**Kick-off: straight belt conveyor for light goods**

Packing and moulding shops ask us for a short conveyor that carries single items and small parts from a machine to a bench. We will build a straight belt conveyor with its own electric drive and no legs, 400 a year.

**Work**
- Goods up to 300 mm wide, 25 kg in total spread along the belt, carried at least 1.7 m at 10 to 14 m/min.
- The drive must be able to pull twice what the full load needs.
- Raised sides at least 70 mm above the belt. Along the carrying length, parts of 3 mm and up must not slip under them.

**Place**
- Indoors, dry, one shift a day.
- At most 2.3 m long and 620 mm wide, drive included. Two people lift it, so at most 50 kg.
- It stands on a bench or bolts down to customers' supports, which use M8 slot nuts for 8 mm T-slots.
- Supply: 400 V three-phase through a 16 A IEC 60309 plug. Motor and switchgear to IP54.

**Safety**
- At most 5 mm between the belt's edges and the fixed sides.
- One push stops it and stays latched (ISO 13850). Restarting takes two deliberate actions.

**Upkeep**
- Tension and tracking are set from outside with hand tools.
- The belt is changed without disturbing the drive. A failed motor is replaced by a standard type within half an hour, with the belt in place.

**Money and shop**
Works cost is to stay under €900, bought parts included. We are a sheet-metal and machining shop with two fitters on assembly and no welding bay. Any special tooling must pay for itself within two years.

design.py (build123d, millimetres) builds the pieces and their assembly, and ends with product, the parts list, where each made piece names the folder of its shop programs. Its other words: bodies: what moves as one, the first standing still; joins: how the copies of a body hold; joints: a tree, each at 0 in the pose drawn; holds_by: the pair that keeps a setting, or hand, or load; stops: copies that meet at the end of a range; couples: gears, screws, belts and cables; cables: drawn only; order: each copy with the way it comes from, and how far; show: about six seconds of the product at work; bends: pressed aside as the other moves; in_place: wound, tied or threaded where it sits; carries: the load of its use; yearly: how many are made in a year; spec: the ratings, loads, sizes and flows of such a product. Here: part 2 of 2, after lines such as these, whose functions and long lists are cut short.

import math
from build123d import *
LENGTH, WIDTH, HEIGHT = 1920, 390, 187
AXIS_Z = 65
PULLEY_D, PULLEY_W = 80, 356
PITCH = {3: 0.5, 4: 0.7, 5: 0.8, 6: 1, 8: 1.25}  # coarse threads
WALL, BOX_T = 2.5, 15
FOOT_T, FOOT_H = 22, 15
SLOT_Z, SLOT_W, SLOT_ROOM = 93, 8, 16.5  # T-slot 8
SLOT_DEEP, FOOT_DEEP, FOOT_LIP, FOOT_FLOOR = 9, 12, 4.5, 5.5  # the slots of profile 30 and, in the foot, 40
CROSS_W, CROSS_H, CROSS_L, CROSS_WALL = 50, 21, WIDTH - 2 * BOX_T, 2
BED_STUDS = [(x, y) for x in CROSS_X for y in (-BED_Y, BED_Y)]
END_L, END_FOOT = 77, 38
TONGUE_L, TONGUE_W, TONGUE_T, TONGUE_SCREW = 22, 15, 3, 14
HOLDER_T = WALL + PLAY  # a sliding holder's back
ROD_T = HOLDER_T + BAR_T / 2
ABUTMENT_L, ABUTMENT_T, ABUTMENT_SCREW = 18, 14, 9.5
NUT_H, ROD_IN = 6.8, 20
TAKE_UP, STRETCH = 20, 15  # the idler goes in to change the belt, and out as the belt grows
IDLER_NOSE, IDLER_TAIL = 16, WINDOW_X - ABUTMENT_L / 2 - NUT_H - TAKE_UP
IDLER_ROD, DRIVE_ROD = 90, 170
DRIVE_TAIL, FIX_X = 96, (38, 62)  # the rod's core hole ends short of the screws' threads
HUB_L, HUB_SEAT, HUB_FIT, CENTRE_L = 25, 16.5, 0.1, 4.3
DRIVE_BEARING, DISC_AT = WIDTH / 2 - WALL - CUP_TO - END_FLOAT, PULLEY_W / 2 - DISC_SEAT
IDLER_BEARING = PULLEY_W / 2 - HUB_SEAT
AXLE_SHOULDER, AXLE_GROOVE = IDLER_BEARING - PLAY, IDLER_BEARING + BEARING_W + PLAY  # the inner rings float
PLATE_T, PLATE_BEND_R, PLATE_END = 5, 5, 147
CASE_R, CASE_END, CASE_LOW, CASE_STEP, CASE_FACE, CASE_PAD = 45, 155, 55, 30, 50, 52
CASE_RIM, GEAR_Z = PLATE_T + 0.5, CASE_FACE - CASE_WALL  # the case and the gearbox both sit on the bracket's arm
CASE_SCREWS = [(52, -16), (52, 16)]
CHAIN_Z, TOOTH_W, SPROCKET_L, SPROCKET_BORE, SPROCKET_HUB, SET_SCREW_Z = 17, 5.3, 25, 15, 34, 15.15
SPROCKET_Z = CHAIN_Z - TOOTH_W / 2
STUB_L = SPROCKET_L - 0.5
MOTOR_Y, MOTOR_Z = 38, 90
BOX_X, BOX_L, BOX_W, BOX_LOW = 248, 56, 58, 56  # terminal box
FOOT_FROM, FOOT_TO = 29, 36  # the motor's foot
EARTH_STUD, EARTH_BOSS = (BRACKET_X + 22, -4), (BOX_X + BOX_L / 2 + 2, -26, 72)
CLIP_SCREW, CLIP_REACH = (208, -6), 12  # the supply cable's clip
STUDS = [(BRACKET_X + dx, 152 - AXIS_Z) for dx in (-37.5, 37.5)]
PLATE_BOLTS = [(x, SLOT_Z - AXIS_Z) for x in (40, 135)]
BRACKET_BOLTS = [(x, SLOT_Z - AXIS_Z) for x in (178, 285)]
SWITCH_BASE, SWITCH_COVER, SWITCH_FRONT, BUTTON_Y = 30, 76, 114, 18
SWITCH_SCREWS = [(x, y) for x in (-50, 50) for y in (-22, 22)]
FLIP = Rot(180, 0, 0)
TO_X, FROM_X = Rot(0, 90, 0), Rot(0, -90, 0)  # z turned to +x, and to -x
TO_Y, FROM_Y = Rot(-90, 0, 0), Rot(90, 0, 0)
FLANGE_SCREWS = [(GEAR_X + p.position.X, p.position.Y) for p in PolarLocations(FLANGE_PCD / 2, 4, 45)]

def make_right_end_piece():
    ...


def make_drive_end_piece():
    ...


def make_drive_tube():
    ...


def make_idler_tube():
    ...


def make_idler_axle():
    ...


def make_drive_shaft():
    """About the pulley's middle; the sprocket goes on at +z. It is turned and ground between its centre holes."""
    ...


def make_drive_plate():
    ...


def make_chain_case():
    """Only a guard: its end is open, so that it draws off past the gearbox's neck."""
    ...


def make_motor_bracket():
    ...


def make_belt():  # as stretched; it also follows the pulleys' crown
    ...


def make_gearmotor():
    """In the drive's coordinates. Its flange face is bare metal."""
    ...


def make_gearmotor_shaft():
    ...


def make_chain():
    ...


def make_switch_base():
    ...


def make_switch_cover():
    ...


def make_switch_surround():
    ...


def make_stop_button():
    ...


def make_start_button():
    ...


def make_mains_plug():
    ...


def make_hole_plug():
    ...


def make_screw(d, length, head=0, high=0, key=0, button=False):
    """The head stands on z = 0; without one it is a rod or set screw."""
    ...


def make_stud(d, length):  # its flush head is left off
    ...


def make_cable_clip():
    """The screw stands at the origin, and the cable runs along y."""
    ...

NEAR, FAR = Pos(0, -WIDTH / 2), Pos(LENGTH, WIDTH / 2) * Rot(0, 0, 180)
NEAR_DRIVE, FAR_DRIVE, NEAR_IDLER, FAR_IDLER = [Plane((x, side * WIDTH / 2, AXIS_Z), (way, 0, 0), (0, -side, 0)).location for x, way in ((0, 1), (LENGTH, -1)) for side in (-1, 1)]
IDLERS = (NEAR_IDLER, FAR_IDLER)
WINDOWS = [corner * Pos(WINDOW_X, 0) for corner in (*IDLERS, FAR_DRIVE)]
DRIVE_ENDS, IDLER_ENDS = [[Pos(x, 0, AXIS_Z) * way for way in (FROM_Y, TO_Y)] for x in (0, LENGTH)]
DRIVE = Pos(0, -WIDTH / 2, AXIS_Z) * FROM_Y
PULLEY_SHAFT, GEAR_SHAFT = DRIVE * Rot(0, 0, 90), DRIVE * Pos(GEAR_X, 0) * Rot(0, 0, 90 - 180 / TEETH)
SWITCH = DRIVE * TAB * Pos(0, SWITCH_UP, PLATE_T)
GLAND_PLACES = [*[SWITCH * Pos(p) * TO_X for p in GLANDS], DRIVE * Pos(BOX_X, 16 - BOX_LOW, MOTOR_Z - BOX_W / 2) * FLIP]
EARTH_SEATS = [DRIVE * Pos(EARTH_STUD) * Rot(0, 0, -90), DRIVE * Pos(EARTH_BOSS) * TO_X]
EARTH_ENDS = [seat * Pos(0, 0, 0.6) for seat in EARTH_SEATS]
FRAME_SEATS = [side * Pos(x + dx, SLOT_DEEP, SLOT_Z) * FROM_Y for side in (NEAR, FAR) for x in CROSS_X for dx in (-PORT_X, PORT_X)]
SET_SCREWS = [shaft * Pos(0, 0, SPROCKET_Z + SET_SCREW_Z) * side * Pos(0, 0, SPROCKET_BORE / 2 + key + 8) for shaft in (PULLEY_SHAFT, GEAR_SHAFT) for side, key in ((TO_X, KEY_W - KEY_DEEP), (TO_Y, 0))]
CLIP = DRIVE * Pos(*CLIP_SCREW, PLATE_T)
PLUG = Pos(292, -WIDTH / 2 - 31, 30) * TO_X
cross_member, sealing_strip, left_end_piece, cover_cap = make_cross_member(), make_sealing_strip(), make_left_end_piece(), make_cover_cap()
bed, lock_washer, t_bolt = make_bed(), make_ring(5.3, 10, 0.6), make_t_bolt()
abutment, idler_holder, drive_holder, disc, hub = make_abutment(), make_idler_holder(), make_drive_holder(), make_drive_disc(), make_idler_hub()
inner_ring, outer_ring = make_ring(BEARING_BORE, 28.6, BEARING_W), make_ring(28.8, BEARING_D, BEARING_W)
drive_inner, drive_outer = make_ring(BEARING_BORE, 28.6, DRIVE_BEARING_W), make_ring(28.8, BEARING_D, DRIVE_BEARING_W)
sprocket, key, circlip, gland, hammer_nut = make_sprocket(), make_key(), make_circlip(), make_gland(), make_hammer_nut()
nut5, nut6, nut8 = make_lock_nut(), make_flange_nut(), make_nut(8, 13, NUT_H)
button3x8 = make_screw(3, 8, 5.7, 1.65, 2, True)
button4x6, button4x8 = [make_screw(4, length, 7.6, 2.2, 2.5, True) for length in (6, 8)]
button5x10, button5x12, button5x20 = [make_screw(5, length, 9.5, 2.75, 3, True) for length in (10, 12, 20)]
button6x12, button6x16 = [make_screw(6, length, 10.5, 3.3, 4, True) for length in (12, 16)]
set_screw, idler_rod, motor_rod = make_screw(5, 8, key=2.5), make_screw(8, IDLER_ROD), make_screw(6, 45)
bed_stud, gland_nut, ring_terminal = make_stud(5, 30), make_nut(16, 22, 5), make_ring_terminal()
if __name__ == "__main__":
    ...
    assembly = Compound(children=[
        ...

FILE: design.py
        *[Pos(x, y, SLOT_Z - CROSS_H / 2) * FLIP * nut5 for x, y in BED_STUDS],  # Bed nut
        Pos(LENGTH / 2, 0, AXIS_Z) * make_belt(),  # Belt-1
        *[side * Pos(LENGTH, 0) * left_end_piece for side in (NEAR, FAR)],  # Left end piece
        FAR * make_right_end_piece(),  # Right end piece-1
        NEAR * make_drive_end_piece(),  # Drive end piece-1

        *[side * Pos(x, 0) * place * button3x8 for side in (NEAR, FAR) for x in (TONGUE_SCREW, LENGTH - TONGUE_SCREW)
          for place in (Pos(0, SLOT_DEEP - TONGUE_T, SLOT_Z) * FROM_Y, Pos(0, FOOT_T / 2, FOOT_DEEP - TONGUE_T) * FLIP)],  # End piece screw
        DRIVE_ENDS[0] * make_drive_tube(),  # Drive tube-1
        *[end * Pos(0, 0, DISC_AT) * disc for end in DRIVE_ENDS],  # Drive disc
        PULLEY_SHAFT * Pos(0, 0, -WIDTH / 2) * make_drive_shaft(),  # Drive shaft-1
        IDLER_ENDS[0] * make_idler_tube(),  # Idler tube-1
        *[end * Pos(0, 0, PULLEY_W / 2 - HUB_L) * hub for end in IDLER_ENDS],  # Idler hub
        IDLER_ENDS[0] * make_idler_axle(),  # Idler axle-1
        *[end * Pos(0, 0, DRIVE_BEARING) * drive_inner for end in DRIVE_ENDS],  # Drive bearing inner ring
        *[end * Pos(0, 0, DRIVE_BEARING) * drive_outer for end in DRIVE_ENDS],  # Drive bearing outer ring
        *[end * Pos(0, 0, IDLER_BEARING) * inner_ring for end in IDLER_ENDS],  # Bearing inner ring
        *[end * Pos(0, 0, IDLER_BEARING) * outer_ring for end in IDLER_ENDS],  # Bearing outer ring
        *[end * Pos(0, 0, AXLE_GROOVE) * circlip for end in IDLER_ENDS],  # Circlip
        *[corner * Pos(0, 0, t) * drive_holder for corner, t in ((NEAR_DRIVE, WALL), (FAR_DRIVE, HOLDER_T))],  # Drive holder
        *[corner * Pos(0, 0, HOLDER_T) * idler_holder for corner in IDLERS],  # Idler holder
        *[corner * Pos(IDLER_TAIL - ROD_IN, 0, ROD_T) * FROM_X * idler_rod for corner in IDLERS],  # Tension rod
        FAR_DRIVE * Pos(DRIVE_TAIL - ROD_IN, 0, ROD_T) * FROM_X * make_screw(8, DRIVE_ROD),  # Tracking rod-1
        *[window * Pos(0, 0, WALL) * abutment for window in WINDOWS],  # Abutment
        *[window * Pos(0, y) * FLIP * button5x12 for window in WINDOWS for y in (-ABUTMENT_SCREW, ABUTMENT_SCREW)],  # Abutment screw
        *[window * Pos(-ABUTMENT_L / 2, 0, ROD_T) * FROM_X * nut8 for window in WINDOWS],  # Adjusting nut
        *[window * Pos(ABUTMENT_L / 2, 0, ROD_T) * TO_X * nut8 for window in WINDOWS],  # Locknut
        *[window * cover_cap for window in WINDOWS],  # Cover cap
        DRIVE * make_drive_plate(),  # Drive plate-1
        DRIVE * make_motor_bracket(),  # Motor bracket-1
        *[DRIVE * Pos(x, y, -WALL) * hammer_nut for x, y in PLATE_BOLTS],  # Slot nut
        *[DRIVE * Pos(x, y, PLATE_T) * button6x12 for x, y in PLATE_BOLTS],  # Plate screw
        *[DRIVE * Pos(x, y, -WALL) * t_bolt for x, y in BRACKET_BOLTS],  # Bracket screw
        *[DRIVE * Pos(x, y, PLATE_T) * nut6 for x, y in BRACKET_BOLTS],  # Bracket nut
        *[DRIVE * Pos(x, 0, PLATE_T) * button6x16 for x in FIX_X],  # Holder screw
        DRIVE * make_chain_case(),  # Chain case-1
        *[DRIVE * Pos(x, y, CASE_FACE) * button5x10 for x, y in CASE_SCREWS],  # Case screw
        DRIVE * Pos(0, 0, CASE_PAD) * make_hole_plug(),  # Hole plug-1
        DRIVE * make_gearmotor(),  # Gearmotor-1
        GEAR_SHAFT * make_gearmotor_shaft(),  # Gearmotor shaft-1
        *[DRIVE * Pos(x, y, GEAR_Z - PLATE_T) * FLIP * button6x16 for x, y in FLANGE_SCREWS],  # Flange screw
        *[DRIVE * Pos(x, y, -1.5) * FLIP * motor_rod for x, y in STUDS],  # Motor stud
        *[DRIVE * Pos(p) * seat * nut6 for seat in (Pos(0, 0, PLATE_T), Pos(0, 0, FOOT_FROM) * FLIP, Pos(0, 0, FOOT_TO)) for p in STUDS],  # Motor nut
        *[shaft * Pos(0, 0, SPROCKET_Z) * sprocket for shaft in (PULLEY_SHAFT, GEAR_SHAFT)],  # Sprocket
        *[shaft * Pos(0, 0, SPROCKET_Z + z) * key for shaft, z in ((PULLEY_SHAFT, STUB_L / 2), (GEAR_SHAFT, SPROCKET_L - STUB_L / 2))],  # Key
        *[place * set_screw for place in SET_SCREWS],  # Sprocket screw
        DRIVE * Pos(0, 0, CHAIN_Z) * make_chain(),  # Chain-1
        SWITCH * make_switch_base(),  # Switch base-1
        SWITCH * make_switch_cover(),  # Switch cover-1
        SWITCH * make_switch_surround(),  # Switch surround-1
        SWITCH * Pos(0, -BUTTON_Y, SWITCH_FRONT) * make_stop_button(),  # Stop button-1
        SWITCH * Pos(0, BUTTON_Y, SWITCH_FRONT) * make_start_button(),  # Start button-1
        *[SWITCH * Pos(x, y, 3) * button4x8 for x, y in SWITCH_SCREWS],  # Switch screw
        *[place * gland for place in GLAND_PLACES],  # Cable gland
        *[place * Pos(0, 0, -3) * FLIP * gland_nut for place in GLAND_PLACES[:2]],  # Gland locknut
        CLIP * make_cable_clip(),  # Cable clip-1
        CLIP * Pos(0, 0, 2.4) * button4x6,  # Clip screw-1
        DRIVE * Pos(*EARTH_STUD, -WALL) * make_stud(5, 16),  # Earth stud-1
        *[seat * lock_washer for seat in EARTH_SEATS + FRAME_SEATS],  # Lock washer
        *[end * ring_terminal for end in EARTH_ENDS],  # Ring terminal
        EARTH_ENDS[0] * Pos(0, 0, 1) * nut5,  # Earth nut-1
        EARTH_ENDS[1] * Pos(0, 0, 1) * button5x12,  # Earth screw-1
        PLUG * make_mains_plug(),  # Mains plug-1
    ])


def copies(name, *numbers):
    return [f"{name}-{n}" for n in numbers]


def every(name, count):
    return copies(name, *range(1, count + 1))


def point(place, x=0, y=0, z=0):
    return list((place * Pos(x, y, z)).position)


def way(place):
    return list(place.z_axis.direction)


def made(folder, material, finish):
    return {"folder": folder, "material": material, "finish": finish}


def bought(name, material, finish, grams, *tapped):
    """tapped: d, from and to of each inside thread."""
    threads = [{"male": False, "d": d, "pitch": PITCH.get(d, 1.5), "from": start, "to": end} for d, start, end in tapped]
    return {"bought": name, "material": material, "finish": finish, "grams": grams, "threads": threads}


def put(names, direction, travel):
    return {"put": names, "from": direction, "travel": travel}


UP, DOWN, FRONT, BACK, LEFT, RIGHT = [0, 0, 1], [0, 0, -1], [0, -1, 0], [0, 1, 0], [-1, 0, 0], [1, 0, 0]
GEARMOTOR = "worm gear motor 230/400 V 50 Hz 120 W, 30:1, 47 rpm, 16 N m, IP54"
STARTER = "motor protection switch 400 V 0.4 to 0.63 A with thermal, short-circuit and undervoltage trips, in enclosure with latching emergency stop, IP55"
DRIVE_BALLS = "self-aligning ball bearing 2204-2RS, 20 x 47 x 18, sealed and greased"
IDLER_BALLS = "deep-groove ball bearing 6204-2RS C3, 20 x 47 x 14, sealed and greased"
FLANGE_NUT = bought("serrated flange nut M6, class 8, zinc plated, DIN 6923", "steel, class 8", "zinc steel", 3.8, (6, [0, 0, 0], [0, 0, 6]))
NUT_TURNS = 360 / PITCH[8]  # degrees for 1 mm of take-up
NUT_RANGE = [-TAKE_UP * NUT_TURNS, STRETCH * NUT_TURNS]


def tensioner(n, holder, rod, end, outside, inside):
    """The holder slides in from the profile's end, and its rod is drawn through the nuts by turning them."""
    return [put([f"Abutment-{n}"], inside, 20), put(copies("Abutment screw", 2 * n - 1, 2 * n), outside, 20), put([f"Adjusting nut-{n}", f"Locknut-{n}"], outside, 25),
            {"group": f"holder {n}", "steps": [{"put": [rod]}, put([holder], end, 30)]}, put([f"@holder {n}"], end, 260)]


def sprocket_steps(n, shaft, direction):
    return [put([f"Key-{n}"], way(shaft * TO_X), 10), put([f"Sprocket-{n}"], direction, 30), *[put([f"Sprocket screw-{k}"], way(SET_SCREWS[k - 1]), 12) for k in (2 * n - 1, 2 * n)]]


product = {
    "name": "Straight belt conveyor",
    "yearly": 400,
    "pieces": {
        "Near profile": made("near_profile", "aluminium 6063-T6", "anodised aluminium"),
        "Far profile": made("far_profile", "aluminium 6063-T6", "anodised aluminium"),
        "Sealing strip": made("sealing_strip", "TPU", "grey plastic"),
        "Near slot strip": made("near_slot_strip", "TPE", "#a01818 plastic"),
        "Far slot strip": made("far_slot_strip", "TPE", "#a01818 plastic"),
        "Cross member": made("cross_member", "aluminium 6063-T6", "aluminium"),
        "Bed": made("bed", "galvanised steel DX51D", "galvanised steel"),
        "Left end piece": made("left_end_piece", "PA6-GF30", "#38383a plastic"),
        "Right end piece": made("right_end_piece", "PA6-GF30", "#38383a plastic"),
        "Drive end piece": made("drive_end_piece", "PA6-GF30", "#38383a plastic"),
        "Cover cap": made("cover_cap", "PP", "#38383a plastic"),
        "Drive tube": made("drive_tube", "mild steel S235", "steel"),
        "Drive disc": made("drive_disc", "mild steel S235", "steel"),
        "Drive shaft": made("drive_shaft", "structural steel S355", "steel"),
        "Idler tube": made("idler_tube", "aluminium 6061-T6", "aluminium"),
        "Idler hub": made("idler_hub", "aluminium 6061-T6", "aluminium"),
        "Idler axle": made("idler_axle", "steel C45", "steel"),
        "Drive holder": made("drive_holder", "aluminium 6061-T6", "aluminium"),
        "Idler holder": made("idler_holder", "aluminium 6061-T6", "aluminium"),
        "Abutment": made("abutment", "aluminium 6061-T6", "aluminium"),
        "Drive plate": made("drive_plate", "mild steel S235", "dark grey paint"),
        "Motor bracket": made("motor_bracket", "mild steel S235", "dark grey paint"),
        "Chain case": made("chain_case", "PA6-GF30", "#38383a plastic"),
        "Belt": bought("endless flat conveyor belt 356 x 2 x 4080, two polyester plies, 8 N/mm at 1%, polyurethane top, antistatic", "rubber", "#55798c rubber", 3255),
        "Gearmotor": bought(GEARMOTOR, "aluminium", "dark grey paint", 5600, *[(6, [x, y, GEAR_Z], [x, y, GEAR_Z + 12]) for x, y in FLANGE_SCREWS],
                            (16, [BOX_X, 16 - BOX_LOW, MOTOR_Z - BOX_W / 2], [BOX_X, 16 - BOX_LOW, MOTOR_Z - BOX_W / 2 + 10]), (5, point(Pos(EARTH_BOSS)), point(Pos(EARTH_BOSS), -13))),
        "Gearmotor shaft": bought(GEARMOTOR, "steel C45", "steel", 160),
        "Sprocket": bought("finished-bore chain wheel ISO 606 06B, z 15, for a 15 shaft with a 5 key and two M5 set screws", "steel C45", "steel", 168,
                           *[(5, *[point(Pos(0, 0, SET_SCREW_Z) * side, z=d / 2) for d in (SPROCKET_HUB, SPROCKET_BORE)]) for side in (TO_X, TO_Y)]),
        "Chain": bought("roller chain 06B-1, simplex, 38 pitches, with connecting link", "steel", "grey steel", 150),
        "Key": bought("parallel key DIN6885 A 5 x 5 x 18, steel C45", "steel C45", "bright steel", 3.3),
        "Drive bearing inner ring": bought(DRIVE_BALLS, "bearing steel 100Cr6", "steel", 45),
        "Drive bearing outer ring": bought(DRIVE_BALLS, "bearing steel 100Cr6", "steel", 95),
        "Bearing inner ring": bought(IDLER_BALLS, "bearing steel 100Cr6", "steel", 35),
        "Bearing outer ring": bought(IDLER_BALLS, "bearing steel 100Cr6", "steel", 75),
        "Circlip": bought("shaft circlip DIN 471 20 x 1.2, groove 19 x 1.3", "spring steel", "blackened spring steel", 1.3),
        "Switch base": bought(STARTER, "ABS V0", "black plastic", 330),
        "Switch cover": bought(STARTER, "ABS V0", "light grey plastic", 90),
        "Switch surround": bought(STARTER, "ABS V0", "#d8cc18 plastic", 50),
        "Stop button": bought(STARTER, "PA6", "red plastic", 14),

        "Start button": bought(STARTER, "PA6", "black plastic", 6),
        "Cable gland": {"bought": "GLAND M16", "finish": "black plastic"},
        "Gland locknut": bought("cable gland locknut M16 x 1.5, nylon", "pa6", "black plastic", 1.3, (16, [0, 0, 0], [0, 0, 5])),
        "Cable clip": bought("screw-down cable clamp for 8 mm cable, M4, nylon", "pa6", "black plastic", 0.75),

        "Ring terminal": bought("crimp ring terminal M5, yellow, 4-6 mm2", "copper", "tin", 1.8),
        "Lock washer": bought("serrated lock washer DIN 6798 A, 5.3 x 10 x 0.6", "spring steel", "zinc steel", 0.25),
        "Mains plug": bought("mains plug IEC 60309, 16 A 400 V, 3P+N+PE, with cord grip", "PA6", "red plastic", 150),
        "Hole plug": bought("hole plug 25 mm, flat head 30, panel 0.8 to 3.2", "pa66", "black plastic", 2),
        "Slot nut": bought("hammer nut for profile 30, slot 8, M6, steel", "mild steel", "zinc steel", 3.2, (6, [0, 0, 1.6], [0, 0, -4.2])),
        "Bracket screw": bought("T-bolt M6 x 16 for slot 8, class 8.8, with ribs that cut through anodising", "steel, class 8.8", "zinc steel", 7)
        | {"threads": [{"male": True, "d": 6, "pitch": PITCH[6], "from": [0, 0, 3], "to": [0, 0, 16]}]},
        "Bracket nut": FLANGE_NUT,
        "Motor nut": FLANGE_NUT,
        **{name: {"bought": size} for name, size in {
            "Frame screw": "ISO7380 M5x20", "Bed stud": "STUD M5x30", "Bed nut": "ISO7040 M5", "End piece screw": "ISO7380 M3x8",
            "Sprocket screw": "ISO4026 M5x8", "Tension rod": "ROD M8x90", "Tracking rod": "ROD M8x170", "Abutment screw": "ISO7380 M5x12",
            "Adjusting nut": "ISO4032 M8", "Locknut": "ISO4032 M8", "Plate screw": "ISO7380 M6x12", "Holder screw": "ISO7380 M6x16",
            "Case screw": "ISO7380 M5x10", "Flange screw": "ISO7380 M6x16", "Motor stud": "ROD M6x45",
            "Switch screw": "ISO7380 M4x8", "Clip screw": "ISO7380 M4x6",
            "Earth stud": "STUD M5x16", "Earth nut": "ISO7040 M5", "Earth screw": "ISO7380 M5x12"}.items()},
    },
    "bodies": {
        "frame": [],
        "output shaft": ["Gearmotor shaft-1", "Sprocket-2", "Key-2", *copies("Sprocket screw", 3, 4)],
        "drive pulley": ["Drive tube-1", "Drive shaft-1", *every("Drive disc", 2), *every("Drive bearing inner ring", 2), "Sprocket-1", "Key-1", *every("Sprocket screw", 2)],
        "carriage": ["Idler axle-1", *every("Idler holder", 2), *every("Tension rod", 2), *every("Circlip", 2), *every("Bearing inner ring", 2)],
        "idler": ["Idler tube-1", *every("Idler hub", 2), *every("Bearing outer ring", 2)],
        "near nuts": ["Adjusting nut-1", "Locknut-1"],
        "far nuts": ["Adjusting nut-2", "Locknut-2"],
        "stop button": ["Stop button-1"],
        "start button": ["Start button-1"],
    },
    "joins": [
        *[[disc, other, "press"] for disc in every("Drive disc", 2) for other in ("Drive shaft-1", "Drive tube-1")],
        *[[ring, "Drive shaft-1", "press"] for ring in every("Drive bearing inner ring", 2)],
        *[[hub, "Idler tube-1", "press"] for hub in every("Idler hub", 2)],
        *[[f"Bearing outer ring-{n}", f"Idler hub-{n}", "press"] for n in (1, 2)],
        # thread locker
        *[[f"Tension rod-{n}", f"Idler holder-{n}", "glue"] for n in (1, 2)],
        ["Tracking rod-1", "Drive holder-2", "glue"],
        *[[screw, f"Sprocket-{n}", "glue"] for screw, n in zip(every("Sprocket screw", 4), (1, 1, 2, 2))],
        *[[screw, "Drive holder-1", "glue"] for screw in every("Holder screw", 2)],
        *[[screw, "Gearmotor-1", "glue"] for screw in every("Flange screw", 4)],
        *[[screw, nut, "glue"] for screw, nut in zip(every("Plate screw", 2), every("Slot nut", 2))],
        # catches and clinch studs
        *[[clip, "Idler axle-1", "snap"] for clip in every("Circlip", 2)],
        *[[stud, pan, "press"] for stud, pan in zip(every("Bed stud", 8), every("Bed", 2) * 4)],
        ["Earth stud-1", "Near profile-1", "press"],
        *[[f"Sealing strip-{n}", profile, "snap"] for n, profile in ((1, "Near profile-1"), (2, "Far profile-1"))],
        ["Cover cap-1", "Near profile-1", "snap"], ["Cover cap-2", "Far profile-1", "snap"], ["Cover cap-3", "Far profile-1", "snap"],
        ["Near slot strip-1", "Near profile-1", "snap"], ["Far slot strip-1", "Far profile-1", "snap"], ["Hole plug-1", "Chain case-1", "snap"],
    ],
    "joints": [
        {"name": "motor", "type": "hinge", "on": "frame", "moves": "output shaft", "at": point(GEAR_SHAFT), "axis": FRONT},
        # The tracking nuts also move the pulley's far end 3 mm each way, which tilts its bearings 0.5 degree of the 1.5 that they allow,
        # and the motor bracket slides along the T-slot to tension the chain; both stand clamped here
        {"name": "drive pulley", "type": "hinge", "on": "frame", "moves": "drive pulley", "at": [0, 0, AXIS_Z], "axis": FRONT},
        {"name": "take-up", "type": "slide", "on": "frame", "moves": "carriage", "at": [LENGTH, 0, AXIS_Z], "axis": RIGHT, "range": [-TAKE_UP, STRETCH]},
        {"name": "idler", "type": "hinge", "on": "carriage", "moves": "idler", "at": [LENGTH, 0, AXIS_Z], "axis": FRONT},
        {"name": "near tensioner", "type": "hinge", "on": "frame", "moves": "near nuts", "at": point(WINDOWS[0], z=ROD_T), "axis": LEFT, "range": NUT_RANGE, "holds_by": ["Locknut-1", "Abutment-1"]},
        {"name": "far tensioner", "type": "hinge", "on": "frame", "moves": "far nuts", "at": point(WINDOWS[1], z=ROD_T), "axis": LEFT, "range": NUT_RANGE, "holds_by": ["Locknut-2", "Abutment-2"]},
        {"name": "stop", "type": "slide", "on": "frame", "moves": "stop button", "at": point(SWITCH, 0, -BUTTON_Y, SWITCH_FRONT), "axis": way(SWITCH * FLIP), "range": [0, 6]},
        {"name": "start", "type": "slide", "on": "frame", "moves": "start button", "at": point(SWITCH, 0, BUTTON_Y, SWITCH_FRONT), "axis": way(SWITCH * FLIP), "range": [0, 4]},
    ],
    "stops": [{"joint": "take-up", "at": -TAKE_UP, "between": ["Idler holder-1", "Adjusting nut-1"]}],
    # Going out, the idler stretches the belt
    "bends": [["Belt-1", "Idler tube-1"]],
    "couples": [
        {"follows": "drive pulley", "drive": "motor", "between": ["Sprocket-1", "Sprocket-2"], "belt": "Chain-1"},
        {"follows": "idler", "drive": "drive pulley", "between": ["Idler tube-1", "Drive tube-1"], "belt": "Belt-1"},
        *[{"follows": "take-up", "drive": "near tensioner", "ratio": 1 / NUT_TURNS, "between": ["Tension rod-1", nut]} for nut in ("Adjusting nut-1", "Locknut-1")],
        # Nothing links the two sides: each is turned by hand, alike to tension the belt and apart to track it
        *[{"follows": "far tensioner", "drive": "take-up", "ratio": NUT_TURNS, "between": [nut, "Tension rod-2"]} for nut in ("Adjusting nut-2", "Locknut-2")],
    ],
    "cables": [
        {"d": 8, "finish": "black rubber", "through": [  # supply, three phases and earth; 5 m long
            ["frame", point(PLUG), LEFT], ["frame", [232, -WIDTH / 2 - 12, 5], LEFT], *[["frame", point(CLIP, -CLIP_REACH, y, 5.2), UP] for y in (-15, 50)],
            ["frame", point(GLAND_PLACES[1], z=25), LEFT], ["frame", point(GLAND_PLACES[1], z=-8), LEFT]]},
        {"d": 8, "finish": "black rubber", "through": [  # switch to motor, three phases and earth
            ["frame", point(GLAND_PLACES[0], z=-8), RIGHT], ["frame", point(GLAND_PLACES[0], z=25), RIGHT], ["frame", [175, -WIDTH / 2 - 26, 80], DOWN], ["frame", [222, -WIDTH / 2 - 18, 27], RIGHT],
            ["frame", point(GLAND_PLACES[2], z=25), FRONT], ["frame", point(GLAND_PLACES[2], z=-8), FRONT]]},
        {"d": 4.4, "finish": "green plastic", "through": [  # earth, 4 mm2, from the motor to bare metal on the near profile; serrated washers carry it on through the cross members
            *[["frame", point(EARTH_ENDS[0], x, 0, 2.8), DOWN] for x in (12, 22)], ["frame", point(DRIVE, EARTH_STUD[0] + 5, -37, 24), FRONT],
            *[["frame", point(EARTH_ENDS[1], x, 0, 2.8), FRONT] for x in (22, 12)]]},
    ],
    "order": [
        {"put": ["Near profile-1"]},
        put(["Earth stud-1"], BACK, 20),
        put(every("Slot nut", 2) + every("Bracket screw", 2), LEFT, 300),
        *tensioner(1, "Idler holder-1", "Tension rod-1", RIGHT, FRONT, BACK),
        put(["Drive holder-1"], LEFT, 100),
        *[{"group": f"pan {n}", "steps": [{"put": [f"Bed-{n}"]}, put(every("Bed stud", 8)[n - 1::2], UP, 35)]} for n in (1, 2)],
        {"group": "table", "steps": [{"put": ["@pan 1"]}, put(every("Cross member", 4), DOWN, 35), put(["@pan 2"], UP, 35), put(every("Bed nut", 8), DOWN, 15)]},
        put(["@table"], BACK, 30),
        put(copies("Lock washer", *range(3, 11)), FRONT, 20),
        put(every("Frame screw", 8), FRONT, 40),
        put(["Drive end piece-1"], LEFT, 50),
        put(["Drive plate-1"], FRONT, 20),
        put(every("Plate screw", 2) + every("Holder screw", 2), FRONT, 20),
        {"group": "drive pulley", "steps": [
            {"put": ["Drive shaft-1"]}, put(["Drive disc-1"], FRONT, 100), put(["Drive tube-1"], BACK, 360), put(["Drive disc-2"], BACK, 45),
            put(["Drive bearing inner ring-1", "Drive bearing outer ring-1"], FRONT, 80), put(["Drive bearing inner ring-2", "Drive bearing outer ring-2"], BACK, 25)]},
        {"group": "idler", "steps": [
            {"put": ["Idler tube-1"]}, put(["Idler hub-1"], FRONT, 30), put(["Idler hub-2"], BACK, 30), put(["Idler axle-1"], FRONT, 390),
            put(["Bearing inner ring-1", "Bearing outer ring-1"], FRONT, 35), put(["Bearing inner ring-2", "Bearing outer ring-2"], BACK, 35),
            put(["Circlip-1"], FRONT, 20), put(["Circlip-2"], BACK, 20)]},
        put(["@drive pulley"], BACK, 90),
        put(["@idler"], BACK, 30),
        put(["Belt-1"], BACK, 380),  # slack, with the idler drawn in; it is tensioned last
        {"group": "far side", "steps": [  # its holders stay in it, and find the pulleys' ends
            {"put": ["Far profile-1"]}, *tensioner(2, "Idler holder-2", "Tension rod-2", RIGHT, BACK, FRONT), *tensioner(3, "Drive holder-2", "Tracking rod-1", LEFT, BACK, FRONT)]},
        put(["@far side"], BACK, 40),
        put(copies("Lock washer", *range(11, 19)), BACK, 20),
        put(copies("Frame screw", *range(9, 17)), BACK, 40),
        put(["Sealing strip-1"], BACK, 15),
        put(["Sealing strip-2"], FRONT, 15),
        put(["Left end piece-1", "Right end piece-1"], RIGHT, 50),
        put(["Left end piece-2"], LEFT, 50),
        put(copies("End piece screw", 1, 3), FRONT, 20),
        put(copies("End piece screw", 5, 7), BACK, 20),
        put(copies("End piece screw", 2, 4, 6, 8), DOWN, 20),
        *[put([name], FRONT, 15) for name in ("Lock washer-1", "Ring terminal-1", "Earth nut-1")],
        *sprocket_steps(1, PULLEY_SHAFT, FRONT),
        {"group": "bracket", "steps": [
            {"put": ["Motor bracket-1"]}, put([*every("Motor stud", 2), "Cable clip-1"], FRONT, 10), put(["Clip screw-1"], FRONT, 20),
            put(copies("Motor nut", 1, 2), FRONT, 45), put(copies("Motor nut", 3, 4), FRONT, 25)]},
        {"group": "drive", "steps": [
            {"put": ["Gearmotor-1", "Gearmotor shaft-1"]}, put(["Cable gland-3"], BACK, 12), *[put([name], RIGHT, 15) for name in ("Lock washer-2", "Ring terminal-2", "Earth screw-1")],
            put(["@bracket"], BACK, 45), put(every("Flange screw", 4), BACK, 60), {"put": copies("Motor nut", 5, 6), "path": [[0, -7.7, 0], [0, 0, 40]]},
            *sprocket_steps(2, GEAR_SHAFT, BACK)]},
        put(["@drive"], FRONT, 30),
        {"put": every("Bracket nut", 2), "path": [[0, -9, 0], [0, 0, 30]]},
        {"put": ["Chain-1"], "in_place": "wound"},  # closed with its connecting link, and tensioned while it is in sight
        put(["Chain case-1"], LEFT, 200),
        put(every("Case screw", 2), FRONT, 20),
        put(["Hole plug-1"], FRONT, 15),
        {"group": "switch", "steps": [{"put": ["Switch base-1"]}, put(every("Cable gland", 2), RIGHT, 12), put(every("Gland locknut", 2), LEFT, 6)]},
        put(["@switch"], way(SWITCH), 20),
        put(every("Switch screw", 4), way(SWITCH), 40),
        put(["Switch cover-1", "Switch surround-1", "Stop button-1", "Start button-1"], way(SWITCH), 40),
        put(["Mains plug-1"], RIGHT, 60),
        put(["Near slot strip-1"], FRONT, 10),
        put(["Far slot strip-1"], BACK, 10),
        put(["Cover cap-1"], FRONT, 10),
        put(copies("Cover cap", 2, 3), BACK, 10),
    ],
    "show": [
        {"move": {"start": 4}, "seconds": 0.4}, {"move": {"start": 0}, "seconds": 0.3},
        {"move": {"motor": 1128}, "seconds": 4, "steady": True},
        {"move": {"stop": 6}, "seconds": 0.5}, {"move": {"stop": 0}, "seconds": 0.8},
    ],
    "carries": [{"on": every("Bed", 2), "newtons": 250}],
    "spec": {"size": [LENGTH + 2 * END_L, None, None], "volts": 400, "watts": 120, "ip": 54,
             "loads": [{"joint": "drive pulley", "newton_metres": 16}, {"on": "Idler tube-1", "newtons": 1580, "way": LEFT}, {"on": "Drive tube-1", "newtons": 1580, "way": RIGHT}]},
}
